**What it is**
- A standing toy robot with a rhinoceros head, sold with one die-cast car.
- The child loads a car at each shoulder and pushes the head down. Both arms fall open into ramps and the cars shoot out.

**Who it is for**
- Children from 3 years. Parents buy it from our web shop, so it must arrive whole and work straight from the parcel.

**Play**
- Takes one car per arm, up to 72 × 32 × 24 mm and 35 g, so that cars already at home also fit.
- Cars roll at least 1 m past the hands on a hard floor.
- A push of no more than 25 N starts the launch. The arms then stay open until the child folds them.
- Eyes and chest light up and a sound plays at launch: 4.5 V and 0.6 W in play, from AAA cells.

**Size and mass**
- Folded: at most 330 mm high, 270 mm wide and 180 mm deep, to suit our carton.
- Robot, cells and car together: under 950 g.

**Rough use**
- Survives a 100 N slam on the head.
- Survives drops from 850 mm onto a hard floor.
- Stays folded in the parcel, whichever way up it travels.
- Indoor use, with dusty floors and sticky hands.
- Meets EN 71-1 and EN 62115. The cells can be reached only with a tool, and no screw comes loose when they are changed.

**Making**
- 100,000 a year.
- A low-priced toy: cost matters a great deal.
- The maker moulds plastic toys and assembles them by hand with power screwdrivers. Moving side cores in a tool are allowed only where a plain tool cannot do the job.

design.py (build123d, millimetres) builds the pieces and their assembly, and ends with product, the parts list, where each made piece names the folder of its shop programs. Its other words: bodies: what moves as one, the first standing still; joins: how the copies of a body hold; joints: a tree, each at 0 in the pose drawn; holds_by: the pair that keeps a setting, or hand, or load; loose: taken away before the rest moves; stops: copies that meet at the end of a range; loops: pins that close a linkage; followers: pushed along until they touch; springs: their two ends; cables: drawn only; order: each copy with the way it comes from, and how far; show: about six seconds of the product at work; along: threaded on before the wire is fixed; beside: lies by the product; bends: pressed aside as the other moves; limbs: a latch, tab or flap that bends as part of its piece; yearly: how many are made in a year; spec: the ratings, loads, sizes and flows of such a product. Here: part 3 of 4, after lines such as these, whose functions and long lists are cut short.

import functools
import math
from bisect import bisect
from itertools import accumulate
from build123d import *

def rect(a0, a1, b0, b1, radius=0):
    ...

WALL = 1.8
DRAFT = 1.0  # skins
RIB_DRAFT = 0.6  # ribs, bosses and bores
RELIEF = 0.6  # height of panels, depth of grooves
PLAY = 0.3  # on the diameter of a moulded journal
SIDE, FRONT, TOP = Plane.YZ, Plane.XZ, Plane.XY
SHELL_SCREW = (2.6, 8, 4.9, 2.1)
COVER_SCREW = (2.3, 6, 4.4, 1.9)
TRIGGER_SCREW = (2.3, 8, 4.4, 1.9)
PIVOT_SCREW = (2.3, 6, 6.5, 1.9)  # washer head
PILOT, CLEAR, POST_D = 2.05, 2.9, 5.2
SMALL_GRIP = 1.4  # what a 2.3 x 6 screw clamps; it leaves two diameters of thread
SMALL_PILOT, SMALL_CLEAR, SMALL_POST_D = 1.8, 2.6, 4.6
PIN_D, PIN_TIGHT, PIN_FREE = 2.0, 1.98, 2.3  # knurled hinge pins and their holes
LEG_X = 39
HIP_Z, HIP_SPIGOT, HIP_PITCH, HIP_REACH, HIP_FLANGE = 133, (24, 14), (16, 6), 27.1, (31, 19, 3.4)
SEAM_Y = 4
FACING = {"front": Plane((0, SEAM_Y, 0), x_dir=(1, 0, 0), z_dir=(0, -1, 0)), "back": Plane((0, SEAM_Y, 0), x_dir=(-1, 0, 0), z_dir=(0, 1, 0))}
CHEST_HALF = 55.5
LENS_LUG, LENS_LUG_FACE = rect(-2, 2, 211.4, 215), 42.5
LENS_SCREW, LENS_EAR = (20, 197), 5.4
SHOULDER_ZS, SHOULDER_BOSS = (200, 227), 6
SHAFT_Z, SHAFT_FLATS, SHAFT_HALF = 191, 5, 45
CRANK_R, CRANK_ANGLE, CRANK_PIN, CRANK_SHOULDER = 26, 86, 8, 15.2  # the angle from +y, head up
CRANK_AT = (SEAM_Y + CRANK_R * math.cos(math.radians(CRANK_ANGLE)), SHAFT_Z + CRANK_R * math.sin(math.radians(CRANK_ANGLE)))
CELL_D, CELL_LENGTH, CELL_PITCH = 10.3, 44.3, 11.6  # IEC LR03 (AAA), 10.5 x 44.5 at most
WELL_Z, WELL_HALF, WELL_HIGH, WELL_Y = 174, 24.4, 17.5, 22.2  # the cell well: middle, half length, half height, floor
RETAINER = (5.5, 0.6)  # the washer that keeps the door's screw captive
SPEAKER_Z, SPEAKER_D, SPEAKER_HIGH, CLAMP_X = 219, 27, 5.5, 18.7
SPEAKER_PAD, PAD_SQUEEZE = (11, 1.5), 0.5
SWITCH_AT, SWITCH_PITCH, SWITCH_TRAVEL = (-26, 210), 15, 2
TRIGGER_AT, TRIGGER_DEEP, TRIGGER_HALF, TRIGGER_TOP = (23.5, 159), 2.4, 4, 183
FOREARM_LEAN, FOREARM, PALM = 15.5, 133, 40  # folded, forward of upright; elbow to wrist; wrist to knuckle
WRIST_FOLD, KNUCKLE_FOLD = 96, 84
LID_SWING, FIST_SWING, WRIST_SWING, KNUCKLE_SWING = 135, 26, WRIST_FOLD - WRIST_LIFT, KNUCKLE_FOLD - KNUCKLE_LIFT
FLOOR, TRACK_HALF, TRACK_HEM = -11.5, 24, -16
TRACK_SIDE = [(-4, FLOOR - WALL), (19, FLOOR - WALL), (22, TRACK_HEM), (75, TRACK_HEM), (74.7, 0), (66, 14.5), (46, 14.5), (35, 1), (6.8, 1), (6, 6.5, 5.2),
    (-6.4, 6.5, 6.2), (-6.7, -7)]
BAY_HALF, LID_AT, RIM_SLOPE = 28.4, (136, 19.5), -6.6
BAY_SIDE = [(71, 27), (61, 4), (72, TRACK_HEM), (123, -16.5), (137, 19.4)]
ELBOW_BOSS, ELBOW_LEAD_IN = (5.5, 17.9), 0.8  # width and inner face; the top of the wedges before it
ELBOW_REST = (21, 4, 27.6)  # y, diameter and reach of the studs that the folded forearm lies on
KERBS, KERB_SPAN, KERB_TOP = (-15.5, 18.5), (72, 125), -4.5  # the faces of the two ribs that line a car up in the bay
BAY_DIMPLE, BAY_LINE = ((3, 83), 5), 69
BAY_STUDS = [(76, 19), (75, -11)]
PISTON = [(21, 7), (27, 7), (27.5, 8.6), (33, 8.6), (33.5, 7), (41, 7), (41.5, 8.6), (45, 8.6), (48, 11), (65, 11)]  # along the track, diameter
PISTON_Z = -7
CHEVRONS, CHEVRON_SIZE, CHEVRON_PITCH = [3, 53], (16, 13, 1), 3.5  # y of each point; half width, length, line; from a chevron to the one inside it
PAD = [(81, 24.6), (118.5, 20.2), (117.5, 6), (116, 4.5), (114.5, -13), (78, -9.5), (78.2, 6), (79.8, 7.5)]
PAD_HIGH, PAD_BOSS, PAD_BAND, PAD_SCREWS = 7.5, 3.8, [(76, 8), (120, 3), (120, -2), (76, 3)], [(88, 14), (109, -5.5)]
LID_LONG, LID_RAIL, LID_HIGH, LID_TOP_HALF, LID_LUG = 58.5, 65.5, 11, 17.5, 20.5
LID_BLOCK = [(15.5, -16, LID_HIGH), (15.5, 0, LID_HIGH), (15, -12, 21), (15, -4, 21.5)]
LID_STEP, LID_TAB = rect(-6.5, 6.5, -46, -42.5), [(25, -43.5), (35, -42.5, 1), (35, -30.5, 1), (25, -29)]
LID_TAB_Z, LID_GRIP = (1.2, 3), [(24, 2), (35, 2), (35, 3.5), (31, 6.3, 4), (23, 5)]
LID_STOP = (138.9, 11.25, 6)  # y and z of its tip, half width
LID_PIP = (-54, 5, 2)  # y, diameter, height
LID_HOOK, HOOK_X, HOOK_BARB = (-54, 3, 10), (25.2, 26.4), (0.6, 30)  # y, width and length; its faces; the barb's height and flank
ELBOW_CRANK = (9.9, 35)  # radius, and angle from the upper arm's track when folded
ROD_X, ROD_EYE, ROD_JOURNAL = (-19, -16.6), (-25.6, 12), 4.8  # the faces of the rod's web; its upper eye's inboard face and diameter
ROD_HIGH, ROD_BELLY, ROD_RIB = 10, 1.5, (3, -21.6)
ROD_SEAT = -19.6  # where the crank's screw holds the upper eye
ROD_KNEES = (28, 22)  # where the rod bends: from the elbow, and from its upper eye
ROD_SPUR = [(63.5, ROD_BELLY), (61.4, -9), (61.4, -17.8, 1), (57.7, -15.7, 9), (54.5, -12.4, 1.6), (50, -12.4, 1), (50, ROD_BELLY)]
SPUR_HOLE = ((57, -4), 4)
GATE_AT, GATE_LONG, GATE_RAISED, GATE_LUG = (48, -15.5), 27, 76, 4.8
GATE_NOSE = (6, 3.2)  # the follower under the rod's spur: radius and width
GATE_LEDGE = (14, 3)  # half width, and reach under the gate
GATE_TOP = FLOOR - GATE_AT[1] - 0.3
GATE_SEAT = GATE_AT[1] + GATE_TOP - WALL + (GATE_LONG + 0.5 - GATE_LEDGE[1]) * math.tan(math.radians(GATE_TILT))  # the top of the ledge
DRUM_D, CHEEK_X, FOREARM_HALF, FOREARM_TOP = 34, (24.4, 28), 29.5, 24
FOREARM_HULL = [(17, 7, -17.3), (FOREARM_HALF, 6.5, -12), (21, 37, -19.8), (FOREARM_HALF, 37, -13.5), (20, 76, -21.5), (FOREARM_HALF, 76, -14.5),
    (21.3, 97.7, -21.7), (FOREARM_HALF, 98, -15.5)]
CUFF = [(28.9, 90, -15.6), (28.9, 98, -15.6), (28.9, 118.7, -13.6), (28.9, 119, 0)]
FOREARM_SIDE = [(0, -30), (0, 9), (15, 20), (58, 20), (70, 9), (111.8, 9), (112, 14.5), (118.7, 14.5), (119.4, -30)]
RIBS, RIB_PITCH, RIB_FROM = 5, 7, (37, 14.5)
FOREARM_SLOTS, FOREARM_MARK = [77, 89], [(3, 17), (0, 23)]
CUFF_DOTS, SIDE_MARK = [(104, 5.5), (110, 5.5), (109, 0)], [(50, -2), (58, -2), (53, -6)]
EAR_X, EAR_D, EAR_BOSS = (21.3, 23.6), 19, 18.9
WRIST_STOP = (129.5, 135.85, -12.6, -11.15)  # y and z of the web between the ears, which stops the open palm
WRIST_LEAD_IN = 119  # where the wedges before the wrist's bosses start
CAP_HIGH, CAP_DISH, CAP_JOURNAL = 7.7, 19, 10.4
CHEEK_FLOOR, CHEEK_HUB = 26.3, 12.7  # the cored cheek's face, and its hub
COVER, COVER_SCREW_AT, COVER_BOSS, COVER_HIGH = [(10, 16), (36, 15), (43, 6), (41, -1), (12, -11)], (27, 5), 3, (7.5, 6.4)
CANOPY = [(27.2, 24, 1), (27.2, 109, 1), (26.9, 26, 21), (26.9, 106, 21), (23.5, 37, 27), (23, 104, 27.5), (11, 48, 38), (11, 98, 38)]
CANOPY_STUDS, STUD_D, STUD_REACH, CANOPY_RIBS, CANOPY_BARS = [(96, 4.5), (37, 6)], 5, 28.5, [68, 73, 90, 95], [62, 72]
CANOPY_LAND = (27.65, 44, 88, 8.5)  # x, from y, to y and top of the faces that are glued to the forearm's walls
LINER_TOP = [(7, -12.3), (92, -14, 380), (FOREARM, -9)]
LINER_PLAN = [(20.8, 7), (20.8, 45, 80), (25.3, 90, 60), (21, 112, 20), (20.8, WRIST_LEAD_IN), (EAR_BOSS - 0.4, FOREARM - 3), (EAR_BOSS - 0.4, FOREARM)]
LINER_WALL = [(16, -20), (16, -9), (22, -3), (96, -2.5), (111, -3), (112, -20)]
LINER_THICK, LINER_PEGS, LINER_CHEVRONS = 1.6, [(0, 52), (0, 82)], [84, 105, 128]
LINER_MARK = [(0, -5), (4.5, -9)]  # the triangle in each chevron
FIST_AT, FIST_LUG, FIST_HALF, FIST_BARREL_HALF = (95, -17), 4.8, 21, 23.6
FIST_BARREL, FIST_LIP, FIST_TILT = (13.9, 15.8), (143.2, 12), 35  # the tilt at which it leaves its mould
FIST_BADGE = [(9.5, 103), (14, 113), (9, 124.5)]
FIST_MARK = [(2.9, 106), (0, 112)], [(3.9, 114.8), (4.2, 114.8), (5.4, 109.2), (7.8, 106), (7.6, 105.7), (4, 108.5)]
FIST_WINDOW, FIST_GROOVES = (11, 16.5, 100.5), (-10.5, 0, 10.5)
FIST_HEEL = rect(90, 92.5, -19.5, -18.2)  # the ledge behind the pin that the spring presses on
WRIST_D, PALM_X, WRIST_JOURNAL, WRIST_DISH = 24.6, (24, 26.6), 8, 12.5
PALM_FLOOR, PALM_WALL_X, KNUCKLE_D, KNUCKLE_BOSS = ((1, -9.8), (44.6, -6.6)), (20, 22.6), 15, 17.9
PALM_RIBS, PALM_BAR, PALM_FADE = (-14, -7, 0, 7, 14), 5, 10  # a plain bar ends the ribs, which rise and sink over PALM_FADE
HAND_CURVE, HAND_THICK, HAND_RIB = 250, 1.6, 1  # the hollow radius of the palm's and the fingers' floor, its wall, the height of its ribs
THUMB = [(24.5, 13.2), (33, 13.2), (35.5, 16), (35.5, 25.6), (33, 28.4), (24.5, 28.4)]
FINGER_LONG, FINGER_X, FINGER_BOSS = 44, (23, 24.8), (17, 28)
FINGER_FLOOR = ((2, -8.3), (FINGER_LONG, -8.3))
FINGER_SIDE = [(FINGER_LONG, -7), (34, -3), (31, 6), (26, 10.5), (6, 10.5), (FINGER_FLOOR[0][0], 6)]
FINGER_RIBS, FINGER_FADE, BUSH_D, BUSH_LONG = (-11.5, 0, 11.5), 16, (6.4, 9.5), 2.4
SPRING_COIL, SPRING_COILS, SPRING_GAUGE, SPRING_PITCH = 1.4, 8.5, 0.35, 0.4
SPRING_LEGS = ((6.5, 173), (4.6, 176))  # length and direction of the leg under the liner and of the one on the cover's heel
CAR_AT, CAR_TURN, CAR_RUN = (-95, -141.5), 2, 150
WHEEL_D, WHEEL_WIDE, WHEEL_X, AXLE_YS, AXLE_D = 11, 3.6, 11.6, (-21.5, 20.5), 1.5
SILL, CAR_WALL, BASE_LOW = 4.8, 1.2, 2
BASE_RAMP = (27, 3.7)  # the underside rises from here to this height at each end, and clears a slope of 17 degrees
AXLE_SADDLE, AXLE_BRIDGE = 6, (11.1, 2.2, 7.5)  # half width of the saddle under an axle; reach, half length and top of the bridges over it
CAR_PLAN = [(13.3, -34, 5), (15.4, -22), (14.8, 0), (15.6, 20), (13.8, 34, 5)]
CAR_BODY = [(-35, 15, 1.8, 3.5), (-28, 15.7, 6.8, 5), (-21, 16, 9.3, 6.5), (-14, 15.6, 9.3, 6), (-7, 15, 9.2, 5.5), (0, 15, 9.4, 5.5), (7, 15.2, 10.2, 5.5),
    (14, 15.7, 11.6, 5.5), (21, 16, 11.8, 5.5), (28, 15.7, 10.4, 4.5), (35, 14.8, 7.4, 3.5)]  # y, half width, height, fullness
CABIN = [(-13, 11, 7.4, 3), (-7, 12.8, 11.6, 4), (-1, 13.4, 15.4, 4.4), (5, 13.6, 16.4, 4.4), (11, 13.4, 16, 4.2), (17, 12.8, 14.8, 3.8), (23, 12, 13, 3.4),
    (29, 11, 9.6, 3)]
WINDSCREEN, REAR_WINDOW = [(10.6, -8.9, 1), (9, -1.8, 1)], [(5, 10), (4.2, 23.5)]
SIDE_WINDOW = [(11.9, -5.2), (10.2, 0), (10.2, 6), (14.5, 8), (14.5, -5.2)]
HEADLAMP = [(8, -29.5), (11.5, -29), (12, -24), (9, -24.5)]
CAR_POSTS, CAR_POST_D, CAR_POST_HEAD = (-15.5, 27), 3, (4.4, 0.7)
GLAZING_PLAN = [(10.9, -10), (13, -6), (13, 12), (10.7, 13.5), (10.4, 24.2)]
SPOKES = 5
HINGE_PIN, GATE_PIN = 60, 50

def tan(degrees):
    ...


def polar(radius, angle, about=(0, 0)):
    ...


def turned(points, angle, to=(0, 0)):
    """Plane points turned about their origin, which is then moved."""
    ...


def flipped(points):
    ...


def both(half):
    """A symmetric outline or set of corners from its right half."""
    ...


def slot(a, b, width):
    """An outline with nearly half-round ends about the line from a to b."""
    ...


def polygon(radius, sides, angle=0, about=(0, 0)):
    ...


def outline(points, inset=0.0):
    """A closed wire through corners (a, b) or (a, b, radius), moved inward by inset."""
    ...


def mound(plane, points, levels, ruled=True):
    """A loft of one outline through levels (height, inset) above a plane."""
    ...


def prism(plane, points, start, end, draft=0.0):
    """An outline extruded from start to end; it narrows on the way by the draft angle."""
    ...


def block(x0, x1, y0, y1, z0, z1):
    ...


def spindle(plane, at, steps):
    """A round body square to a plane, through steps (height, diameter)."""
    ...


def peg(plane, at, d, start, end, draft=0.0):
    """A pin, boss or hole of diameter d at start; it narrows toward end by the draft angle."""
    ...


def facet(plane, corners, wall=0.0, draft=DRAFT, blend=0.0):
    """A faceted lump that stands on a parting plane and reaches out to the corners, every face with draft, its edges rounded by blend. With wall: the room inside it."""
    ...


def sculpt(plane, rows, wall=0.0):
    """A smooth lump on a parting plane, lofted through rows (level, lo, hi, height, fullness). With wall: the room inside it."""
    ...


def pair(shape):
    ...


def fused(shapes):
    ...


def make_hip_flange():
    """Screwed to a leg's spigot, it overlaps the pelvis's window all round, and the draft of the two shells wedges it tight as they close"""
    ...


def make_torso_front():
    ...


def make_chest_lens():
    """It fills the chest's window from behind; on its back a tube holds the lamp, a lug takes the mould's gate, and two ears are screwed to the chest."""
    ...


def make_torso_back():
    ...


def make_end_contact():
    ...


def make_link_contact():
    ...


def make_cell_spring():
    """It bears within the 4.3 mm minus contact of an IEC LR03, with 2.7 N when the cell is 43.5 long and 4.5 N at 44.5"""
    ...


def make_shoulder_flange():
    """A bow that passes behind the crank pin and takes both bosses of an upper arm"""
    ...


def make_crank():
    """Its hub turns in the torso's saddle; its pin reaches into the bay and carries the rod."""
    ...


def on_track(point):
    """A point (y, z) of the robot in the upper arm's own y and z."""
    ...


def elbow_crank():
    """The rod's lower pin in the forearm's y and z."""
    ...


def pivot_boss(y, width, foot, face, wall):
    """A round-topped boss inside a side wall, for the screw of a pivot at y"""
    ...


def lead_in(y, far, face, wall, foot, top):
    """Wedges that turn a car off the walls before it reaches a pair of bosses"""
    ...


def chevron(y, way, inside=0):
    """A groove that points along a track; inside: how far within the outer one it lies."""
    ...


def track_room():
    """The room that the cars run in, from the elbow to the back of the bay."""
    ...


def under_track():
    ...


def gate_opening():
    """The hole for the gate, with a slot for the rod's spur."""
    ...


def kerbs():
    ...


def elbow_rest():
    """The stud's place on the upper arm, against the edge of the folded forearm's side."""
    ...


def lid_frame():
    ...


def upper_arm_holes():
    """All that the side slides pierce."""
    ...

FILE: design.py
def make_left_upper_arm():
    room, walls = track_room()
    with BuildPart() as arm:
        add([prism(SIDE, TRACK_SIDE, -TRACK_HALF, TRACK_HALF), prism(SIDE, BAY_SIDE, 1 - TRACK_HALF, TRACK_HALF - 1),
            *pair(prism(SIDE, BAY_SIDE, TRACK_HALF - 1, BAY_HALF, RIB_DRAFT))])
        # a piston in relief on each side, and sunk studs in the bay
        piston = spindle(Plane.XZ.rotated((0, 0, 180)), (-TRACK_HALF + 2.6, PISTON_Z), PISTON).split(SIDE.offset(TRACK_HALF - 1), Keep.TOP)
        add(pair(piston - prism(SIDE, BAY_SIDE, 0, 40)))
        add([stud for at in BAY_STUDS for stud in pair(peg(SIDE, at, 4.5, BAY_HALF - 0.5, BAY_HALF + 1, -10))], mode=Mode.SUBTRACT)
        add([room - walls, under_track(), gate_opening()], mode=Mode.SUBTRACT)
        # kerbs, and the marks in the floor
        add(kerbs())
        add([prism(TOP, chevron(y, 1, inside), FLOOR - 0.3, FLOOR + 1) for y in CHEVRONS for inside in (0, CHEVRON_PITCH)], mode=Mode.SUBTRACT)
        add([peg(TOP, *BAY_DIMPLE, FLOOR + 0.1, FLOOR - 0.5, 60), prism(TOP, rect(*KERBS, BAY_LINE, BAY_LINE + 1.2), FLOOR - 0.3, FLOOR + 1)], mode=Mode.SUBTRACT)
        # lugs and stop of the lid
        add(prism(SIDE, polygon(4.4, 8, 22.5, LID_AT), -LID_LUG, LID_LUG) + block(-LID_LUG, LID_LUG, 125, 145, LID_AT[1] - 3.6, 30), mode=Mode.SUBTRACT)
        add(pair(peg(SIDE, LID_AT, 5.6, LID_LUG, 30) + prism(SIDE, [(LID_AT[0] - 3, 9.5), (LID_AT[0] - 2.8, LID_AT[1]), LID_AT], LID_LUG, BAY_HALF - 1)))
        add(prism(SIDE, [*turned([(2.85, 3.2)], RIM_SLOPE - LID_SWING, LID_AT), LID_STOP[:2], (LID_STOP[0], 9.7), (132.3, 9.3), (134.6, 15.4)],
            -LID_STOP[2], LID_STOP[2]))
        # bosses for the gate's pin, the elbow screws, the pad and the shoulder
        add(pair(peg(SIDE, GATE_AT, 5, TRACK_HALF - 2, 25)))
        add(pivot_boss(0, ELBOW_BOSS[0], FLOOR - 1, ELBOW_BOSS[1], TRACK_HALF - 1.5))
        add(lead_in(ELBOW_BOSS[0] / 2 + 1.5, GATE_AT[0] - GATE_LONG - 3, ELBOW_BOSS[1], TRACK_HALF - 2, FLOOR - 0.5, ELBOW_LEAD_IN))
        add(pair(peg(SIDE, elbow_rest(), ELBOW_REST[1], TRACK_HALF - 1.3, ELBOW_REST[2])))
        # the ledge that carries the open gate
        (half, reach), edge, seat = GATE_LEDGE, GATE_AT[0] - GATE_LONG - 0.5, GATE_SEAT
        add(prism(SIDE, [(edge - reach, FLOOR - 1), (edge - reach, seat - 1.4), (edge + reach, seat - 1.4), (edge + reach, seat), (edge, seat),
            (edge, FLOOR - 1)], -half, half))
        add([peg(SIDE, at, SMALL_POST_D + 0.2, BAY_HALF - 0.5, BAY_HALF + PAD_BOSS, RIB_DRAFT) for at in PAD_SCREWS])
        add([peg(SIDE, on_track((SEAM_Y, z)), SHOULDER_BOSS, -BAY_HALF + 0.5, -BAY_HALF - 4.4, RIB_DRAFT) for z in SHOULDER_ZS])
        add(upper_arm_holes(), mode=Mode.SUBTRACT)
    return arm.part


def make_right_upper_arm():
    return mirror(make_left_upper_arm(), SIDE)


def pad_skin(wall=0.0):
    return mound(SIDE, PAD, [(BAY_HALF - (wall > 0), wall), (BAY_HALF + 4 - wall / 3, 0.15 + wall), (BAY_HALF + PAD_HIGH - wall, 2.4 + 0.6 * wall)])


def make_left_pad():
    top, boss = BAY_HALF + PAD_HIGH, BAY_HALF + PAD_BOSS
    with BuildPart() as pad:
        add(pad_skin())
        add(prism(SIDE, PAD_BAND, top - RELIEF, top + 1, -30), mode=Mode.SUBTRACT)
        add(pad_skin(WALL) - [peg(SIDE, at, 7.4, boss, top, -RIB_DRAFT) for at in PAD_SCREWS], mode=Mode.SUBTRACT)
        add([spindle(SIDE, at, [(boss - 1, SMALL_CLEAR), (boss + SMALL_GRIP, SMALL_CLEAR), (boss + SMALL_GRIP, 4.8), (top + 1, 4.9)]) for at in PAD_SCREWS],
            mode=Mode.SUBTRACT)
    return pad.part


def make_right_pad():
    return mirror(make_left_pad(), SIDE)


def lid_skin(wall=0.0):
    front = -LID_LONG - 3 * wall
    hood = [(BAY_HALF - 0.6, front, 1.5), (BAY_HALF - 0.6, 2.8, 1.5), (LID_TOP_HALF, front + 1.2, LID_HIGH), (LID_TOP_HALF, 2.8, LID_HIGH)]
    return facet(TOP, both(hood), wall) + facet(TOP, both(LID_BLOCK), wall, blend=2.5)


def lid_notch():
    """Room for the bay's lug."""
    return prism(SIDE, rect(-3.4, 5, -4, 9), LID_LUG - 0.3, 45, -DRAFT)


def lid_hook():
    """A springy leg inside the bay's wall; the two of them let go at 3 N on the tab"""
    (y, wide, long), (inside, outside), (high, flank) = LID_HOOK, HOOK_X, HOOK_BARB
    ramp = high / tan(flank)
    side = [(inside - 0.1, 3), (outside, 2.4), (outside, 1.7 + ramp - long), (outside + high, 1.7 - long), (outside + high, 1.3 - long),
        (outside - 0.1, -long), (inside + 0.1, -long)]
    return prism(FRONT, side, -y - wide, -y + wide) & prism(TOP, rect(0, BAY_HALF, y - wide / 2, y + wide / 2), 3, -long - 1, RIB_DRAFT)


def make_left_lid():
    """Its origin is the hinge pin; it lies on the bay's rim."""
    with BuildPart() as lid:
        add(lid_skin())
        add(pair(prism(TOP, rect(BAY_HALF - 2.2, BAY_HALF, -LID_RAIL, -3.3), 0, 2, 3)))
        add(prism(TOP, LID_STEP, LID_HIGH - 1, LID_HIGH + 2.5, 5))
        add([peg(TOP, (0, y), 2, LID_HIGH - 1, LID_HIGH + RELIEF, 10) for y in (-20, -24)])
        add(peg(TOP, (0, LID_PIP[0]), LID_PIP[1], LID_HIGH - 0.2, LID_HIGH + LID_PIP[2], 35))
        add(prism(TOP, LID_TAB, *LID_TAB_Z, 3))
        add([prism(FRONT, LID_GRIP, 25, 50) & prism(TOP, rect(20, 34.4, y - 0.8, y + 0.8), 2, 8, 2) for y in (-41, -36.5, -32)])
        add(lid_skin(WALL - 0.2), mode=Mode.SUBTRACT)
        add(pair(lid_notch()), mode=Mode.SUBTRACT)
        add(pair(lid_hook()))
        add(pair(prism(SIDE, [(-3, 9.6), (-2.8, -2.8, 2.7), (2.8, -2.8, 2.7), (2.7, 0), (2, 9.6)], LID_LUG - 4, LID_LUG - 0.3)
            & prism(FRONT, [(16.9, -3), (20.2, -3), (20.2, 8.6), (17.1, 11), (16.6, 11)], -5, 5)))
        add(pair(peg(SIDE, (0, 0), PIN_FREE, -1, 31)), mode=Mode.SUBTRACT)
    return lid.part


def make_right_lid():
    return mirror(make_left_lid(), SIDE)


def make_left_rod():
    """It joins the crank pin to the forearm, and its spur works the gate."""
    top, low = on_track(CRANK_AT), polar(*ELBOW_CRANK)
    (inboard, outboard), (rib, rib_face) = ROD_X, ROD_RIB
    knees = (ROD_KNEES[0], top[0] - ROD_KNEES[1])
    back = [(low[0], low[1] + 3.9), *((y, ROD_BELLY + ROD_HIGH) for y in knees), (top[0], top[1] + 4.5)]
    belly = [(low[0], low[1] - 1.7), (low[0] + 10, low[1] - 1.7), *((y, ROD_BELLY) for y in knees), (top[0], top[1] - 4.5)]
    with BuildPart() as rod:
        add(prism(SIDE, back + belly[::-1], outboard, rib_face, RIB_DRAFT))
        add(prism(SIDE, rect(knees[0] - 2, knees[1] + 4, ROD_BELLY + rib, ROD_BELLY + ROD_HIGH - rib, 1.9), inboard, rib_face - 1, -RIB_DRAFT), mode=Mode.SUBTRACT)
        add(prism(SIDE, [*ROD_SPUR, (ROD_SPUR[-1][0], ROD_BELLY + 1), (ROD_SPUR[0][0], ROD_BELLY + 1)], outboard, inboard))
        add(peg(SIDE, top, ROD_EYE[1], outboard, ROD_EYE[0], RIB_DRAFT))
        add(spindle(SIDE, low, [(outboard, 8), (-21.7, 7.9), (-21.7, ROD_JOURNAL), (-26.2, ROD_JOURNAL - 0.1), (-26.5, ROD_JOURNAL - 0.6)]))
        add(peg(SIDE, *SPUR_HOLE, outboard + 1, inboard - 1), mode=Mode.SUBTRACT)
        add(spindle(SIDE, top, [(outboard + 1, 7.6), (ROD_SEAT, 7.4), (ROD_SEAT, ROD_JOURNAL + 0.2), (ROD_EYE[0], ROD_JOURNAL + 0.32)]), mode=Mode.SUBTRACT)
        add(spindle(SIDE, low, [(outboard + 1, 4.5), (inboard, 4.3), (inboard, SMALL_PILOT), (-27, SMALL_PILOT)]), mode=Mode.SUBTRACT)
    return rod.part


def make_right_rod():
    return mirror(make_left_rod(), SIDE)


def make_left_gate():
    """Its origin is its pin; it is drawn level with the floor. Its own weight and the car's lay it on its ledge once the rod's spur has left its nose."""
    top, edge, inboard, lug = GATE_TOP, TRACK_HALF - 2.35, ROD_X[1] + 0.5, GATE_LUG / 2
    radius, half = GATE_NOSE[0], GATE_NOSE[1] / 2
    with BuildPart() as gate:
        add(prism(SIDE, [(-GATE_LONG, top - WALL), (-GATE_LONG, top), (3.1, top, 2.2), (3.1, 1.3), (1.5, 1.3), (1.4, top - WALL)], inboard, edge))
        add([prism(SIDE, [(-2.5, top - 0.5), (-lug, -lug, 2.3), (lug, -lug, 2.3), (2.5, top - 1.5), (1, top - 0.5)], *span)
            for span in ((inboard, inboard + 3), (edge - 4.4, edge))])
        add(peg(SIDE, (0, 0), GATE_LUG - 0.1, -edge, inboard + 1))
        add(prism(SIDE, [(-half - 0.07, 0), (half + 0.07, 0), (half, radius + half, half - 0.05), (-half, radius + half, half - 0.05)], -edge, inboard - 0.3))
        add([*(prism(TOP, both([(0, y - 8), (x, y), (x, y + 1.4), (0, y - 6.6)]), top - 0.3, top + 1) & block(-20, 20, -12, -1.5, 0, 9)
            for x, y in ((8, -3), (8, 0.5))), prism(TOP, rect(-13, 18, -15, -14), top - 0.3, top + 1)], mode=Mode.SUBTRACT)
        add(peg(SIDE, (0, 0), PIN_FREE, -30, 30), mode=Mode.SUBTRACT)
    return gate.part


def make_right_gate():
    return mirror(make_left_gate(), SIDE)


def forearm_plane():
    return Plane((0, 0, FOREARM_TOP), x_dir=(1, 0, 0), z_dir=(0, 0, -1))


def forearm_hull(grow=0.0):
    return facet(forearm_plane(), both(FOREARM_HULL), -grow, 0)


def between(half, y0, y1, low, top=FOREARM_TOP + 1):
    """A drafted channel along a track."""
    return prism(FRONT, both([(half, low), (half + (top - low) * tan(RIB_DRAFT), top)]), -y0, -y1)


def forearm_mouth():
    return between(EAR_X[0], 93, 160, -19.7)


def forearm_room():
    """The trough between the forearm's walls, and on between cheeks and ears. The drum's rim stops the open arm under the upper arm's floor."""
    rim = FLOOR - WALL
    hull, cheeks = facet(forearm_plane(), both(FOREARM_HULL), WALL - 0.2, RIB_DRAFT), between(CHEEK_X[0] - 0.05, -40, 30, -18)
    cuff = facet(forearm_plane(), both([(x + 0.3, y, z - 0.5) for x, y, z in CUFF]), WALL - 0.2, RIB_DRAFT)
    ear_walls = pair(prism(TOP, rect(EAR_X[0] - 0.6, EAR_X[1] + 0.3, 112.2, 125), -20, FOREARM_TOP + 2, RIB_DRAFT))
    drum = peg(SIDE, (0, 0), DRUM_D - 2 * WALL, -30, 30) + prism(SIDE, [(-7, rim), (-40, rim), (-40, 30), (23, 30), (23, -9), (9, -9)], -30, 30)
    rooms = [hull.split(Plane((0, 21, 0), z_dir=(0, 1, 0.02)), Keep.TOP), hull & cheeks, drum & cheeks, between(LINER_PLAN[0][0] + 0.3, 3, 14, -14.1),
        cuff - ear_walls, forearm_mouth()]
    return fused(rooms)


def forearm_holes():
    """All that the side slides pierce."""
    holes = [peg(SIDE, (0, 0), CAP_JOURNAL + PLAY, 24, 29, -RIB_DRAFT), peg(SIDE, COVER_SCREW_AT, SMALL_PILOT, 27, 33), peg(SIDE, FIST_AT, PIN_TIGHT, 21, 31),
        peg(SIDE, (FOREARM, 0), SMALL_PILOT, EAR_BOSS - 1, 25)]
    holes += [peg(SIDE, at, STUD_D + PLAY, 26.5, 31) for at in CANOPY_STUDS]
    return [hole for one in holes for hole in pair(one)] + [peg(SIDE, elbow_crank(), ROD_JOURNAL + 0.25, -24, -29, -RIB_DRAFT)]


def make_right_forearm():
    hull, stop = forearm_hull(), turned([(9, 12.6), (20, 12.6), (20, 0), (9, 0)], WRIST_FOLD, (FOREARM, 0))
    with BuildPart() as shell:
        add((hull + facet(forearm_plane(), both(CUFF), 0, 0)) & prism(SIDE, FOREARM_SIDE, -40, 40))
        # five ribs round each edge; slots and a mark on the underside
        y, x = RIB_FROM
        proud = forearm_hull(1.4).split(TOP.offset(-9.5), Keep.BOTTOM)
        for k in range(RIBS):
            low, high = y + k * RIB_PITCH, y + (k + 1) * RIB_PITCH - 1.1
            add(pair(proud & prism(TOP, [(x - 1.5 + 3 * (k == 0), low), (36, low), (36, high), (x - 1.5 + 3 * (k == RIBS - 1), high)], -9, -24, 3)))
        marks = [prism(TOP, slot((-8, y), (8, y), 3.6), -25, -15) for y in FOREARM_SLOTS] + [prism(TOP, both(FOREARM_MARK), -25, -15)]
        add([mark - forearm_hull(-0.45) for mark in marks], mode=Mode.SUBTRACT)
        add([dot for at in CUFF_DOTS for dot in pair(peg(SIDE, at, 2, CUFF[0][0] - 0.4, 31))] + pair(prism(SIDE, SIDE_MARK, FOREARM_HALF - 0.4, 31)),
            mode=Mode.SUBTRACT)
        # elbow drum with two grooves, cored cheeks and room for the caps
        add(peg(SIDE, (0, 0), DRUM_D, -CHEEK_X[1], CHEEK_X[1]))
        add([peg(SIDE, (0, 0), DRUM_D + 1, x - 0.6, x + 0.6) - peg(SIDE, (0, 0), DRUM_D - 0.9, x - 1, x + 1) - hull for x in (-9, 9)], mode=Mode.SUBTRACT)
        add(pair(peg(SIDE, (0, 0), DRUM_D + 0.8, CHEEK_X[1], 35)), mode=Mode.SUBTRACT)
        add(pair(peg(SIDE, (0, 0), DRUM_D - 2 * WALL, CHEEK_FLOOR, 29) - peg(SIDE, (0, 0), CHEEK_HUB, 26, 30)), mode=Mode.SUBTRACT)
        # wrist ears; the palm's stop
        add(pair(prism(SIDE, [(112.5, -11.5), (FOREARM + EAR_D / 2, -11.5 + 2, 9.3), (FOREARM + EAR_D / 2, EAR_D / 2, 9.3), (112.5, EAR_D / 2)],
            EAR_X[0] - 0.5, EAR_X[1])))
        add([forearm_room(), prism(SIDE, stop, -40, 40)], mode=Mode.SUBTRACT)
        add(pivot_boss(FOREARM, SMALL_POST_D - 0.2, WRIST_STOP[2] + 0.4, EAR_BOSS - 0.1, EAR_X[0] + 0.7))
        add(lead_in(FOREARM - 1.5, WRIST_LEAD_IN - 0.5, EAR_BOSS, EAR_X[0] + 0.1, WRIST_STOP[3] - 0.55, 1.5))
        start, end, low, top = WRIST_STOP
        add(prism(SIDE, [(start, low), (end, low), (end, LINER_TOP[-1][1] - 0.3), (FOREARM + 0.3, LINER_TOP[-1][1] - 0.3), (FOREARM + 0.3, top),
            (start, top)], -22, 22))
        add(pair(block(EAR_X[0] + 0.2, EAR_X[1], start, end, low, -9.6)))
        # bosses for covers and the fist's pin, sockets for the liner
        add(pair(peg(SIDE, COVER_SCREW_AT, SMALL_POST_D + 0.2, FOREARM_HALF - 0.5, FOREARM_HALF + COVER_BOSS, RIB_DRAFT)))
        add(pair(prism(SIDE, [(FIST_AT[0] - 2.3, -20.5), (FIST_AT[0] + 2.3, -20.5), (FIST_AT[0] + 2.2, -14.7), (FIST_AT[0] - 2.2, -14.7)], EAR_X[0] + 0.1,
            28) & forearm_hull(-0.5)))
        add([(peg(TOP, at, 5.6, -22, -15.6, RIB_DRAFT) & forearm_hull(-1)) - peg(TOP, at, 3.1, -18.2, -15) for at in LINER_PEGS])
        add(forearm_holes(), mode=Mode.SUBTRACT)
    return shell.part


def make_left_forearm():
    return mirror(make_right_forearm(), SIDE)


def under_liner(depth):
    """All that lies so far under the liner's running face."""
    run = [(y, z - depth, *radius) for y, z, *radius in LINER_TOP]
    return prism(SIDE, [(-50, run[0][1]), *run, (190, run[-1][1]), (190, -60), (-50, -60)], -80, 80)


def make_liner():
    plan = both(LINER_PLAN)
    with BuildPart() as liner:
        add(prism(TOP, plan, -16, 0, RIB_DRAFT) & (under_liner(0) + (prism(SIDE, LINER_WALL, -30, 30)
            - mound(TOP, plan, [(-16, LINER_THICK + 0.3), (0, LINER_THICK)]))))
        marks = [mark for y in LINER_CHEVRONS for mark in (chevron(y, -1), both([(x, y + along) for x, along in LINER_MARK]))]
        add([prism(TOP, mark, -16, 0) - under_liner(0.3) for mark in marks], mode=Mode.SUBTRACT)
        add(under_liner(LINER_THICK) - [peg(TOP, at, 3, -10, -18.1) for at in LINER_PEGS], mode=Mode.SUBTRACT)
        add([peg(TOP, at, 3, -14.5, -18.1) for at in LINER_PEGS])
    return liner.part


def canopy_skin(wall=0.0):
    return facet(TOP.offset(CANOPY[0][2]), both(CANOPY), wall, RIB_DRAFT)


def canopy_tunnel():
    """The canopy's inside, open at both ends."""
    return facet(TOP.offset(CANOPY[0][2]), [(x, y, z) for x, _, z in both(CANOPY) for y in (0, 140)], WALL - 0.2, RIB_DRAFT)


def canopy_mouth():
    """It squares the slanting edge of the canopy's shoulders at the elbow end."""
    cuts = []
    for a, b in zip(CANOPY[2::2], CANOPY[4::2]):
        edge = Vector(b) - Vector(a)
        cut = prism(Plane(a, x_dir=edge, z_dir=(edge.Z, 0, -edge.X)), rect(-1, edge.length + 1, -0.3, 9), -2 * WALL, 1)
        cuts += pair(cut.split(SIDE.offset(CANOPY[-1][0] - 0.5), Keep.TOP))
    return cuts


def make_canopy():
    proud = canopy_skin(-0.5)
    with BuildPart() as canopy:
        add(canopy_skin())
        add([rib for y in CANOPY_RIBS for rib in pair(proud & prism(TOP, rect(11.5, 26.3, y - 0.7, y + 0.7), 20, 40, RIB_DRAFT))])
        top = CANOPY[-1][2]
        add([prism(TOP, slot((-6, y), (6, y), 2.6), top - 1, top + RELIEF, 10) for y in CANOPY_BARS])
        add(prism(TOP, both([(3.5, 84), (0, 90)]), top - 1, top + RELIEF, 10))
        for at in CANOPY_STUDS:
            add(pair(peg(SIDE, at, STUD_D, CANOPY[0][0] - 1, STUD_REACH).split(Plane((CANOPY[0][0], 0, at[1] - STUD_D / 2), z_dir=(1, 0, -0.45)), Keep.BOTTOM)))
        x, start, end, high = CANOPY_LAND
        add(pair(prism(TOP, rect(x - 1.2, x, start, end), CANOPY[0][2], high, RIB_DRAFT)))
        add([canopy_tunnel(), *canopy_mouth()], mode=Mode.SUBTRACT)
    return canopy.part


def drum_cap(d, high, dish, journal, reach, screw, bore):
    """A dished cap whose hollow journal reaches through the outer link and is screwed to the inner one."""
    floor = -reach + (SMALL_GRIP if bore < CLEAR else 2.2)
    with BuildPart() as cap:
        with BuildSketch(FRONT):
            Polygon((bore / 2, -reach), (journal / 2 - 0.4, -reach), (journal / 2 - 0.08, -reach + 0.4), (journal / 2, 0.8), (dish / 2 + 1.2, 0.8),
                (dish / 2 + 1.6, high - WALL), (d / 2 - 3, high - WALL), (d / 2 - 1.7, high - 3.4), (d / 2 - 1.6, 0),
                    (d / 2, 0), (d / 2 - 0.15, high - 2.8), (d / 2 - 2.2, high), (dish / 2 + 0.4, high), (dish / 2 - 0.4, 2.4), (screw / 2 + 0.4, 2.4),
                    (screw / 2 + 0.3, floor), (bore / 2, floor), align=None)
        revolve(axis=Axis.Z)
    return cap.part


def make_elbow_cap():
    return drum_cap(DRUM_D, CAP_HIGH, CAP_DISH, CAP_JOURNAL, CHEEK_X[1] + 0.3 - TRACK_HALF, SHELL_SCREW[2], CLEAR)


def make_wrist_cap():
    return drum_cap(WRIST_D, CAP_HIGH - 0.5, WRIST_DISH, WRIST_JOURNAL, PALM_X[1] + 0.2 - EAR_X[1], COVER_SCREW[2], SMALL_CLEAR)


def cover_skin(high, wall=0.0):
    foot, top = FOREARM_HALF - (wall > 0), FOREARM_HALF + high - wall
    return mound(SIDE, COVER, [(foot, wall), (top - 2 + wall / 2, wall + 0.15), (top, 1.8 + wall * 0.6)]) - peg(SIDE, (0, 0), DRUM_D + 1.2 + 2 * wall,
        foot - 1, top + 1, -DRAFT)


def elbow_cover(high):
    boss, top = FOREARM_HALF + COVER_BOSS, FOREARM_HALF + high
    with BuildPart() as cover:
        add(cover_skin(high))
        add(cover_skin(high, 1.5) - prism(SIDE, polygon(5.6, 6, 0, COVER_SCREW_AT), boss, top, -5), mode=Mode.SUBTRACT)
        add([prism(SIDE, polygon(3.9, 6, 0, COVER_SCREW_AT), boss + SMALL_GRIP, top + 1, -5), peg(SIDE, COVER_SCREW_AT, SMALL_CLEAR, boss - 1, top)],
            mode=Mode.SUBTRACT)
        add(prism(SIDE, slot((35.5, 8), (39, 10), 1), top - 0.4, top + 1), mode=Mode.SUBTRACT)
    return cover.part


def make_right_outer_cover():
    return elbow_cover(COVER_HIGH[0])


def make_left_outer_cover():
    return mirror(elbow_cover(COVER_HIGH[0]), SIDE)


def make_left_inner_cover():
    return elbow_cover(COVER_HIGH[1])


def make_right_inner_cover():
    return mirror(elbow_cover(COVER_HIGH[1]), SIDE)


def fist_line(radius, back, lip):
    """A face of the fist cover, from its pin round the wrist to its lip."""
    barrel = [(*polar(radius / math.cos(math.radians(17)), angle, (FOREARM, 0)), radius - 3) for angle in (-96, -62, -28, 6)]
    return [(FIST_AT[0], back), polar(radius, -118, (FOREARM, 0)), *barrel, (*polar(radius, 25, (FOREARM, 0)), 4), lip]


def fist_faces():
    inner, outer = FIST_BARREL
    return fist_line(outer, -18.7, (FIST_LIP[0] + 1.3, FIST_LIP[1] + 0.6)), fist_line(inner, -16.9, FIST_LIP)


def spring_window():
    x0, x1, end = FIST_WINDOW
    return block(x0, x1, 90, end, -22, -12)


def make_fist_cover():
    outer, inner = fist_faces()
    slope = math.degrees(math.atan2(outer[1][1] - outer[0][1], outer[1][0] - outer[0][0]))
    back = Plane((0, *outer[0]), x_dir=(1, 0, 0), z_dir=(0, *polar(1, 90 + slope)))
    on_back = lambda points: [(x, y - FIST_AT[0]) for x, y in points]
    with BuildPart() as fist:
        add(prism(SIDE, outer + inner[::-1], -FIST_BARREL_HALF, FIST_BARREL_HALF))
        add(pair(block(FIST_HALF, 30, 90, outer[1][0] - 1, -22, -8)), mode=Mode.SUBTRACT)
        web = turned([(0, 0), (FIST_LUG / 2 - 0.05, 0.2), (FIST_LUG / 2 + 0.1, -2.2), (0, -2.2)], FIST_TILT, FIST_AT)
        add(pair(peg(SIDE, FIST_AT, FIST_LUG, FIST_WINDOW[1] - 1, FIST_HALF) + prism(SIDE, web, FIST_WINDOW[1] - 1, FIST_HALF)))
        # badge, knuckle bar, studs and finger grooves
        add(prism(back, on_back(both(FIST_BADGE)), 0.3, -1.2, 30))
        add([prism(back, on_back(points), -0.6, -1.4, -20) for points in (both(FIST_MARK[0]), FIST_MARK[1], flipped(FIST_MARK[1]))], mode=Mode.SUBTRACT)
        front = Plane((0, *polar(FIST_BARREL[1], -79, (FOREARM, 0))), x_dir=(1, 0, 0), z_dir=(0, *polar(1, -79)))
        add([prism(front, rect(x0, x1, -3, 3), -0.5, 0.9, 30) for x0, x1 in ((-12.2, -8.5), (-8.4, 8.4), (8.5, 12.2))])
        add([peg(front, (x, 0), 4.2, -0.3, 0.5, 35) for x in (-16, 16)])
        vee = lambda x: Pos(0, FOREARM, 0) * Rot(-60, 0,
            0) * Solid.revolve(Face(outline([(x - 0.5, FIST_BARREL[1] - 0.7), (x + 0.5, FIST_BARREL[1] - 0.7), (x + 2, FIST_BARREL[1] + 1.6),
                (x - 2, FIST_BARREL[1] + 1.6)])), 95, Axis.X)
        add([vee(x) for x in FIST_GROOVES], mode=Mode.SUBTRACT)
        add([spring_window(), peg(SIDE, FIST_AT, PIN_FREE, -30, 30), block(-FIST_WINDOW[1], FIST_WINDOW[1], 90, FIST_AT[0] + 1.6, -22, -12)],
            mode=Mode.SUBTRACT)
        _, (front, low, _), (_, high, _), _ = FIST_HEEL
        add(prism(SIDE, FIST_HEEL, FIST_WINDOW[0] + 0.3, FIST_HALF))
        add(prism(SIDE, [(front, low), (FIST_AT[0], FIST_AT[1] - FIST_LUG / 2 + 0.1), (FIST_AT[0] - 1.6, FIST_AT[1]), (front, high)], FIST_WINDOW[1], FIST_HALF))
    return fist.part


def hollow(floor, lift=0.0, along=None):
    """A point (y, z) of a hand's curved floor, so far along its chord; without along, the floor's centre of curvature."""
    (y0, z0), (y1, z1) = floor
    half, slope = math.dist(*floor) / 2, math.degrees(math.atan2(z1 - z0, y1 - y0))
    centre = polar(math.sqrt(HAND_CURVE**2 - half**2), 90 + slope, ((y0 + y1) / 2, (z0 + z1) / 2))
    return centre if along is None else polar(HAND_CURVE - lift, slope - 90 + math.degrees(math.asin((along - half) / HAND_CURVE)), centre)


def along_floor(floor, section, start=0.0, end=None):
    """A section (x, lift) swept along a hand's floor."""
    end = math.dist(*floor) if end is None else end
    centre, first, last = (Vector(0, *hollow(floor, 0, along)) for along in (None, start, end))
    frame = Plane(first, x_dir=(1, 0, 0), z_dir=Vector(1, 0, 0).cross(centre - first))
    with BuildPart(mode=Mode.PRIVATE) as body:
        revolve(frame * Face(outline(section)), Axis(centre, (1, 0, 0)), (first - centre).get_angle(last - centre))
    return body.solid()


def ribbed_floor(floor, half, ribs, rise, sink):
    """A floor whose ribs grow out of it over the stretch rise and go back into it over sink; between these they are grooves on its other side."""
    long, ridge = math.dist(*floor), lambda x, wide, foot: [(x - wide - 1.2, foot), (x - wide, foot + HAND_RIB), (x + wide, foot + HAND_RIB), (x + wide + 1.2, foot)]
    (start, full), (last, end) = rise, sink or (long, long + 1)
    ramps = [hollow(floor, lift, along) for lift, along in ((-0.8, start), (0.02, start), (HAND_RIB + 0.1, full), (HAND_RIB + 0.1, last), (0.02, end), (-0.8, end))]
    crests = prism(SIDE, [*ramps, hollow(floor, -0.8, (start + end) / 2)], -half, half)
    with BuildPart(mode=Mode.PRIVATE) as body:
        add(along_floor(floor, rect(-half, half, -HAND_THICK, 0)))
        add([along_floor(floor, [(x - 2.3, -0.5), *ridge(x, 1.1, 0), (x + 2.3, -0.5)]) & crests for x in ribs])
        add([along_floor(floor, [(x - 1.7, -3), *ridge(x, 0.5, -HAND_THICK - 0.05), (x + 1.7, -3)], full - 4, last + 4) for x in ribs], mode=Mode.SUBTRACT)
    return body.solid()


def thumb_pocket(grow=0.0):
    return mound(TOP, [(PALM_X[1], THUMB[0][1]), *THUMB[1:-1], (PALM_X[1], THUMB[-1][1])], [(-3 - grow, 1.7 - grow), (20, 1.4 - grow)])


def palm_room():
    mouth = prism(TOP, both([(PALM_WALL_X[0] + 1.4, 12.5), (PALM_WALL_X[0] - 0.4, 17)]), -12.4, 20, -RIB_DRAFT)
    return between(PALM_WALL_X[0], -30, 80, -12) + between(PALM_X[0], -30, 12.6, -12.5) + mouth

def palm_holes():
    return pair(peg(SIDE, (0, 0), WRIST_JOURNAL + PLAY, 23.9, 28)) + pair(peg(SIDE, (PALM, 0), SMALL_PILOT, 17, 24))


def make_right_palm():
    bar = math.dist(*PALM_FLOOR) - PALM_BAR
    rest = turned([(-12, 10.55), (20, 10.55), (20, -10), (-12, -10)], KNUCKLE_FOLD, (PALM, 0))
    with BuildPart() as palm:
        # side walls: a hollow box from the wrist disc to the knuckle's ear
        under = PALM_FLOOR[0][1] - 1.6
        add(pair(prism(SIDE, [(12.6, under + 0.8), (31, under + 2.2), (30.7, 12.55), (12.9, 12.55)], PALM_WALL_X[0], PALM_X[1] + 0.1)
            - prism(SIDE, rest, PALM_WALL_X[1], 30) - peg(SIDE, (PALM, 0), FINGER_BOSS[0] + 0.6, PALM_WALL_X[1], 30)))
        add(pair(prism(SIDE, [(28, under + 2), (PALM + KNUCKLE_D / 2, -7.9, 7.2), (PALM + KNUCKLE_D / 2 - 0.2, KNUCKLE_D / 2, 6), (31, 10), (28, 10)],
            *PALM_WALL_X)))
        add(pair(peg(SIDE, (0, 0), WRIST_D, *PALM_X) + prism(SIDE, [(3, under), (14, under + 0.9), (14, 7), (3, 7)], *PALM_X)))
        add(mound(TOP, THUMB, [(-6.5, 1.4), (-4.5, 0), (17, 0.25)]) - block(20, 29.8, 0, 40, 12.55, 20))
        add(peg(SIDE, (21, 0), 9, 34, 36.2, 20))
        add(palm_room(), mode=Mode.SUBTRACT)
        # ribbed floor with a plain bar at its end
        add(ribbed_floor(PALM_FLOOR, PALM_WALL_X[0] + 0.5, PALM_RIBS, (-0.2, PALM_FADE), (bar - PALM_FADE, bar + 0.2)))
        add(pair(along_floor(PALM_FLOOR, rect(PALM_WALL_X[0], PALM_X[0] + 0.5, -HAND_THICK, 0), 3, 17)))
        add(along_floor(PALM_FLOOR, rect(-KNUCKLE_BOSS + 1, KNUCKLE_BOSS - 1, -0.3, 1), bar, bar + 1), mode=Mode.SUBTRACT)
        add(pivot_boss(PALM, SMALL_POST_D - 0.2, -7.5, KNUCKLE_BOSS, PALM_WALL_X[0] + 1))
        add(lead_in(PALM - 1.5, PALM - 13, KNUCKLE_BOSS, PALM_WALL_X[0] + 0.1, -8.9, 2))
        add([*pair(prism(TOP, [(22.7, 14.5), (25.2, 14.5), (25.2, 26.8), (21.5, 26.8), (21.5, 17.5)], -7.5, 20, -RIB_DRAFT)), thumb_pocket()], mode=Mode.SUBTRACT)
        add(palm_holes(), mode=Mode.SUBTRACT)
    return palm.part


def make_left_palm():
    return mirror(make_right_palm(), SIDE)


def finger_room():
    return between(FINGER_X[0] - 0.25, -40, 80, -26, 28)


def make_finger_plate():
    d, tip = FINGER_BOSS
    with BuildPart() as fingers:
        add(pair(prism(SIDE, [*FINGER_SIDE, *((y, z - 1.2) for y, z in FINGER_FLOOR)], FINGER_X[0] - 0.5, FINGER_X[1])
            + spindle(SIDE, (0, 0), [(FINGER_X[0] - 0.5, d), (tip - 1.5, d - 0.15), (tip, d - 3)])))
        add(finger_room(), mode=Mode.SUBTRACT)
        add(ribbed_floor(FINGER_FLOOR, FINGER_X[1], FINGER_RIBS, (-0.2, FINGER_FADE), None) & block(-30, 30, 0, FINGER_LONG, -20, 0))
        add(pair(spindle(SIDE, (0, 0), [(22, BUSH_D[0] + PLAY), (24.8, BUSH_D[0] + PLAY), (24.8, BUSH_D[1] + 1.1), (tip + 1, BUSH_D[1] + 1.3)])),
            mode=Mode.SUBTRACT)
    return fingers.part


def make_knuckle_bush():
    """The finger plate turns on it; its screw draws it against the palm's ear."""
    small, large = BUSH_D
    with BuildPart() as bush:
        with BuildSketch(FRONT):
            Polygon((SMALL_CLEAR / 2, 0), (small / 2 - 0.3, 0), (small / 2, 0.3), (small / 2, BUSH_LONG), (large / 2, BUSH_LONG), (large / 2, 3.9), (2.4, 3.9),
                (2.35, SMALL_GRIP), (SMALL_CLEAR / 2, SMALL_GRIP), align=None)
        revolve(axis=Axis.Z)
    return bush.part


def spring_legs():
    """Where each leg of the fist spring leaves its coil, and its tip. Both lie hidden in the forearm: one bears up on the liner, one down on the cover's heel."""
    roots = [polar(SPRING_COIL, angle + turn) for (_, angle), turn in zip(SPRING_LEGS, (-90, 90))]
    return [(root, polar(long, angle, root)) for root, (long, angle) in zip(roots, SPRING_LEGS)]


def make_fist_spring():
    """A torsion spring on the fist cover's pin, which shuts the cover with 0.9 N mm and yields to its weight once the arm is down."""
    wide = SPRING_COILS * SPRING_PITCH
    with BuildPart() as spring:
        add(peg(SIDE, (0, 0), 2 * SPRING_COIL + SPRING_GAUGE, -SPRING_GAUGE / 2, wide + SPRING_GAUGE / 2)
            - peg(SIDE, (0, 0), 2 * SPRING_COIL - SPRING_GAUGE, -1, wide + 1))
        for x, (root, tip) in zip((wide, 0), spring_legs()):
            add(peg(Plane((x, *root), z_dir=(0, tip[0] - root[0], tip[1] - root[1])), (0, 0), SPRING_GAUGE - 0.02, 0, math.dist(root, tip)))
    return spring.part


def car_rows(rows):
    return [(y, -half, half, height, fullness) for y, half, height, fullness in rows]


@functools.cache
def car_skin(wall=0.0):
    sill = TOP.offset(SILL)
    plan = mound(sill, both([CAR_PLAN[0], (19, -22), (19, 22), CAR_PLAN[-1]]), [(-2, wall - 0.1), (20, wall + 1)])
    return (sculpt(sill, car_rows(CAR_BODY), wall) & plan) + sculpt(sill, car_rows(CABIN), wall)


def wheel_arches():
    top = WHEEL_D + 0.7
    return [arch for y in AXLE_YS for arch in pair(prism(SIDE, [(y - 6.4, 0), (y + 6.4, 0), (y + 6.2, top, 6), (y - 6.2, top, 6)], WHEEL_X - 0.6, 18))]


def car_windows():
    panes = (both(WINDSCREEN), both(REAR_WINDOW), SIDE_WINDOW, flipped(SIDE_WINDOW))
    return [prism(TOP, pane, 14.7, 23, -2) for pane in panes]


def car_body(set_posts):
    with BuildPart() as body:
        add(car_skin())
        add([lamp - sculpt(TOP.offset(SILL), car_rows(CAR_BODY), 0.25) for lamp in pair(prism(TOP, HEADLAMP, 8, 16))], mode=Mode.SUBTRACT)
        add(car_skin(CAR_WALL) - [peg(TOP, (0, y), CAR_POST_D + 1.2, 3, 20, -2) for y in CAR_POSTS], mode=Mode.SUBTRACT)
        add(wheel_arches() + car_windows(), mode=Mode.SUBTRACT)
        wide, high = CAR_POST_HEAD
        seat = BASE_LOW + 1
        tail = [(seat, wide), (seat - high, wide)] if set_posts else [(seat - high * (wide / CAR_POST_D) ** 2, CAR_POST_D)]
        add([spindle(TOP, (0, y), [(SILL + 0.5, CAR_POST_D), (seat, CAR_POST_D), *tail]) for y in CAR_POSTS])
    return body.part


def make_car_body():
    """Its two posts are peened over the base."""
    return car_body(True)


def glazing_skin(wall=0.0):
    return sculpt(TOP.offset(SILL), car_rows(CABIN), CAR_WALL + 0.12 + wall)


def glazing_room(wall):
    return glazing_skin(wall) & mound(TOP, both(GLAZING_PLAN), [(SILL - 1, wall), (24, wall + 0.25)])


def axle_notch():
    _, half, top = AXLE_BRIDGE
    return prism(SIDE, rect(AXLE_YS[1] - half - 0.3, AXLE_YS[1] + half + 0.3, 0, top + 0.2), -14, 14)


def make_car_glazing():
    with BuildPart() as glazing:
        add(glazing_skin() & prism(TOP, both(GLAZING_PLAN), SILL, 24, RIB_DRAFT))
        add([glazing_room(1.1), axle_notch()], mode=Mode.SUBTRACT)
    return glazing.part


def axle_ways(y):
    """An axle runs over a saddle in the middle, and under a bridge close to each wheel"""
    z, half = WHEEL_D / 2, (AXLE_D + PLAY) / 2
    bridge, saddle = z + AXLE_D / 2, z - AXLE_D / 2 - PLAY
    under = prism(SIDE, [(y - half - 0.05, 0), (y + half + 0.05, 0), (y + half, bridge, 0.7), (y - half, bridge, 0.7)], AXLE_SADDLE, WHEEL_X)
    over = prism(SIDE, [(y - half, saddle, 0.7), (y + half, saddle, 0.7), (y + half + 0.05, 9), (y - half - 0.05, 9)], -AXLE_SADDLE, AXLE_SADDLE)
    return [over, *pair(under)]


def make_car_base():
    (reach, half, top), (ramp, chin), end = AXLE_BRIDGE, BASE_RAMP, CAR_PLAN[-1][1]
    with BuildPart() as base:
        add(prism(TOP, both(CAR_PLAN), SILL, BASE_LOW, 8))
        add([prism(SIDE, [(way * ramp, BASE_LOW), (way * end, chin), (way * end, BASE_LOW)], -20, 20) for way in (-1, 1)], mode=Mode.SUBTRACT)
        add([prism(TOP, rect(-reach, reach, y - half, y + half), SILL - 1, top, DRAFT) for y in AXLE_YS])
        add([way for y in AXLE_YS for way in axle_ways(y)], mode=Mode.SUBTRACT)
        add([notch for y in AXLE_YS for notch in pair(block(WHEEL_X - 0.3, 18, y - 6.1, y + 6.1, 0, 9))], mode=Mode.SUBTRACT)
        add([spindle(TOP, (0, y), [(0, CAR_POST_HEAD[0] + 1), (BASE_LOW + 1, CAR_POST_HEAD[0] + 0.8), (BASE_LOW + 1, CAR_POST_D + 0.2),
            (9, CAR_POST_D + 0.2)]) for y in CAR_POSTS], mode=Mode.SUBTRACT)
    return base.part


def make_car_wheel():
    with BuildPart() as wheel:
        add(spindle(TOP, (0, 0), [(0, WHEEL_D - 0.6), (0.4, WHEEL_D), (WHEEL_WIDE - 0.5, WHEEL_D - 0.07), (WHEEL_WIDE, WHEEL_D - 0.8)]))
        add([prism(TOP, turned([(1.7, 0), (3.8, -1.6), (4.2, 0), (3.8, 1.6)], 360 * k / SPOKES), WHEEL_WIDE - 1.2, WHEEL_WIDE + 1, -2) for k in range(SPOKES)],
            mode=Mode.SUBTRACT)
        add(peg(TOP, (0, 0), AXLE_D - 0.015, -1, WHEEL_WIDE + 1), mode=Mode.SUBTRACT)
    return wheel.part


def axle_profile():
    radius, half = AXLE_D / 2, WHEEL_X + WHEEL_WIDE - 0.4
    return [(0, -half), (radius - 0.2, -half), (radius, 0.2 - half), (radius, half - 0.2), (radius - 0.2, half), (0, half)]


def make_car_axle():
    """Its ends are knurled for the wheels"""
    with BuildPart() as axle:
        with BuildSketch(FRONT):
            Polygon(*axle_profile(), align=None)
        revolve(axis=Axis.Z)
    return axle.part


def screw(d, length, head, high):
    with BuildPart() as pan:
        add(spindle(TOP, (0, 0), [(-length, 0.5), (0.8 * d - length, d), (0, d), (0, head), (0.55 * high if head < 2.5 * d else 0.6, head),
            *([(0.6, 1.9 * d)] if head > 2.5 * d else []), (high, 1.27 * d)]))
        add([block(-a, a, -b, b, high - 0.9, high + 1) for a, b in ((0.5 * d, 0.25), (0.25, 0.5 * d))], mode=Mode.SUBTRACT)
    return pan.part


def make_shell_screw():
    return screw(*SHELL_SCREW)


def make_cover_screw():
    return screw(*COVER_SCREW)


def make_trigger_screw():
    return screw(*TRIGGER_SCREW)


def make_pivot_screw():
    return screw(*PIVOT_SCREW)


def make_door_screw():
    with BuildPart() as pan:
        add(spindle(TOP, (0, 0), [(-6, 3), (0, 3), (0, 5.6), (1.4, 5.6), (2.4, 3.8)]))
    return pan.part


def make_door_insert():
    with BuildPart() as insert:
        add(peg(TOP, (0, 0), 4, -4, 0) - peg(TOP, (0, 0), 3, -5, 1))
    return insert.part


def dowel(length):
    with BuildPart() as pin:
        Cylinder(PIN_D / 2, length, align=(Align.CENTER, Align.CENTER, Align.MIN))
        chamfer(pin.edges().filter_by(GeomType.CIRCLE), 0.2)
    return pin.part


def make_hinge_pin():
    return dowel(HINGE_PIN)


def make_gate_pin():
    return dowel(GATE_PIN)


def make_screw_retainer():
    with BuildPart() as washer:
        add(peg(TOP, (0, 0), RETAINER[0], -RETAINER[1], 0) - peg(TOP, (0, 0), 3, -2, 1))
    return washer.part


def make_speaker_pad():
    with BuildPart() as pad:
        Cylinder(SPEAKER_PAD[0] / 2, SPEAKER_PAD[1], align=(Align.CENTER, Align.CENTER, Align.MIN))
    return pad.part


def make_cell():
    with BuildPart() as cell:
        add(spindle(TOP, (0, 0), [(0, 9.5), (0.5, CELL_D), (42.6, CELL_D), (43.1, 9.5), (43.1, 3.7), (CELL_LENGTH, 3.7)]))
    return cell.part


def make_lamp():
    with BuildPart() as lamp:
        add(spindle(TOP, (0, 0), [(0, 3.8), (1, 3.8), (1, 3), (3.66, 3), (4.6, 2.1), (5.16, 0.3)]))
        add([block(x - 0.25, x + 0.25, -0.25, 0.25, -4, 0) for x in (-1.25, 1.25)])
    return lamp.part


def make_speaker():
    with BuildPart() as speaker:
        add(spindle(TOP, (0, 0), [(0, SPEAKER_D), (1.8, SPEAKER_D), (2.8, 15), (SPEAKER_HIGH, 14)]))
        add(spindle(TOP, (0, 0), [(0, SPEAKER_D - 3), (1.2, 9)]), mode=Mode.SUBTRACT)
    return speaker.part


def make_power_switch():
    with BuildPart() as case:
        add([block(-2.8, 2.8, -9.7, 9.7, -0.4, 0), block(-2.8, 2.8, -5.2, 5.2, -5, 0), *(block(-0.6, 0.6, y - 0.2, y + 0.2, -8, -5) for y in (-3, 0, 3))])
        add([peg(TOP, (0, way * SWITCH_PITCH / 2), 2.5, -1, 1) for way in (-1, 1)], mode=Mode.SUBTRACT)
        add(block(-1.55, 1.55, -1.5 - SWITCH_TRAVEL / 2, 1.5 + SWITCH_TRAVEL / 2, -2, 1), mode=Mode.SUBTRACT)
    return case.part


def make_power_slider():
    with BuildPart() as knob:
        add(block(-1.5, 1.5, -1.5, 1.5, -2, 9))
    return knob.part


def leaf(line):
    x, z = TRIGGER_AT
    return prism(FRONT, [(a - x, b - z) for a, b in line] + [(a + 0.25 - x, b - z) for a, b in reversed(line)], -1, 1)


def make_trigger():
    """A leaf switch: the plunger's cam bends the long leaf onto the short one."""
    foot = TRIGGER_AT[1] - TRIGGER_HALF - 2.5
    with BuildPart() as switch:
        add(prism(FRONT, rect(-5.3, TRIGGER_HALF, -TRIGGER_HALF, TRIGGER_HALF), -TRIGGER_DEEP / 2, TRIGGER_DEEP / 2) - peg(FRONT, (0, 0), SMALL_CLEAR, -4, 4))
        add([leaf([(20.5, foot), (20.5, TRIGGER_TOP - 7)]), leaf([(19.6, foot), (19.6, foot + 4)])])
    return switch.part


def make_trigger_leaf():
    with BuildPart() as blade:
        add(leaf([(19.6, TRIGGER_AT[1] + TRIGGER_HALF), (19.6, TRIGGER_TOP - 6), (17.8, TRIGGER_TOP - 1), (19.2, TRIGGER_TOP + 2)]))
    return blade.part


def standing(plane, at, height, way=1):
    """A place on a plane, with z along its normal or against it."""
    return Location(Plane(plane.from_local_coords((*at[:2], height)), x_dir=plane.x_dir, z_dir=plane.z_dir * way))


def sideways(at, x, way=None):
    """A place at x on the side plane, with z pointing away from the middle."""
    return standing(SIDE, at, x, way or math.copysign(1, x))


def contact_place(way, z):
    return Location(Plane((way * WELL_HALF, WELL_Y, z), x_dir=(0, 0, way), z_dir=(-way, 0, 0)))


if __name__ == "__main__":
    WAYS = (1, -1)  # the robot's left, then its right
    front, back = FACING["front"], FACING["back"]
    shell_screw, cover_screw, pivot_screw, lamp, cell = make_shell_screw(), make_cover_screw(), make_pivot_screw(), make_lamp(), make_cell()
    hip_flange, shoulder_flange, crank, hinge_pin, gate_pin = make_hip_flange(), make_shoulder_flange(), make_crank(), make_hinge_pin(), make_gate_pin()
    liner, canopy, fist_cover, fist_spring, fingers = make_liner(), make_canopy(), make_fist_cover(), make_fist_spring(), make_finger_plate()
    elbow_cap, wrist_cap, bush, wheel, axle = make_elbow_cap(), make_wrist_cap(), make_knuckle_bush(), make_car_wheel(), make_car_axle()
    end_contact, link_contact, cell_spring = make_end_contact(), make_link_contact(), make_cell_spring()
    gate_lift, lid_lie = Pos(0, *GATE_AT) * Rot(-GATE_RAISED, 0, 0), lid_frame()
    shaft = Pos(0, SEAM_Y, SHAFT_Z) * Rot(CRANK_ANGLE, 0, 0)
    car = Pos(*CAR_AT) * Rot(0, 0, CAR_TURN)
    hip_face, shoulder_face = LEG_X - HIP_REACH, CHEST_HALF - WALL - 0.3
    assembly = Compound(children=[
        Location() * make_torso_front(),  # Torso front-1
        Location() * make_torso_back(),  # Torso back-1
        Location() * make_chest_lens(),  # Chest lens-1
        *[standing(front, at, LENS_LUG_FACE, -1) * cover_screw for at in both([LENS_SCREW])],  # Lens screw
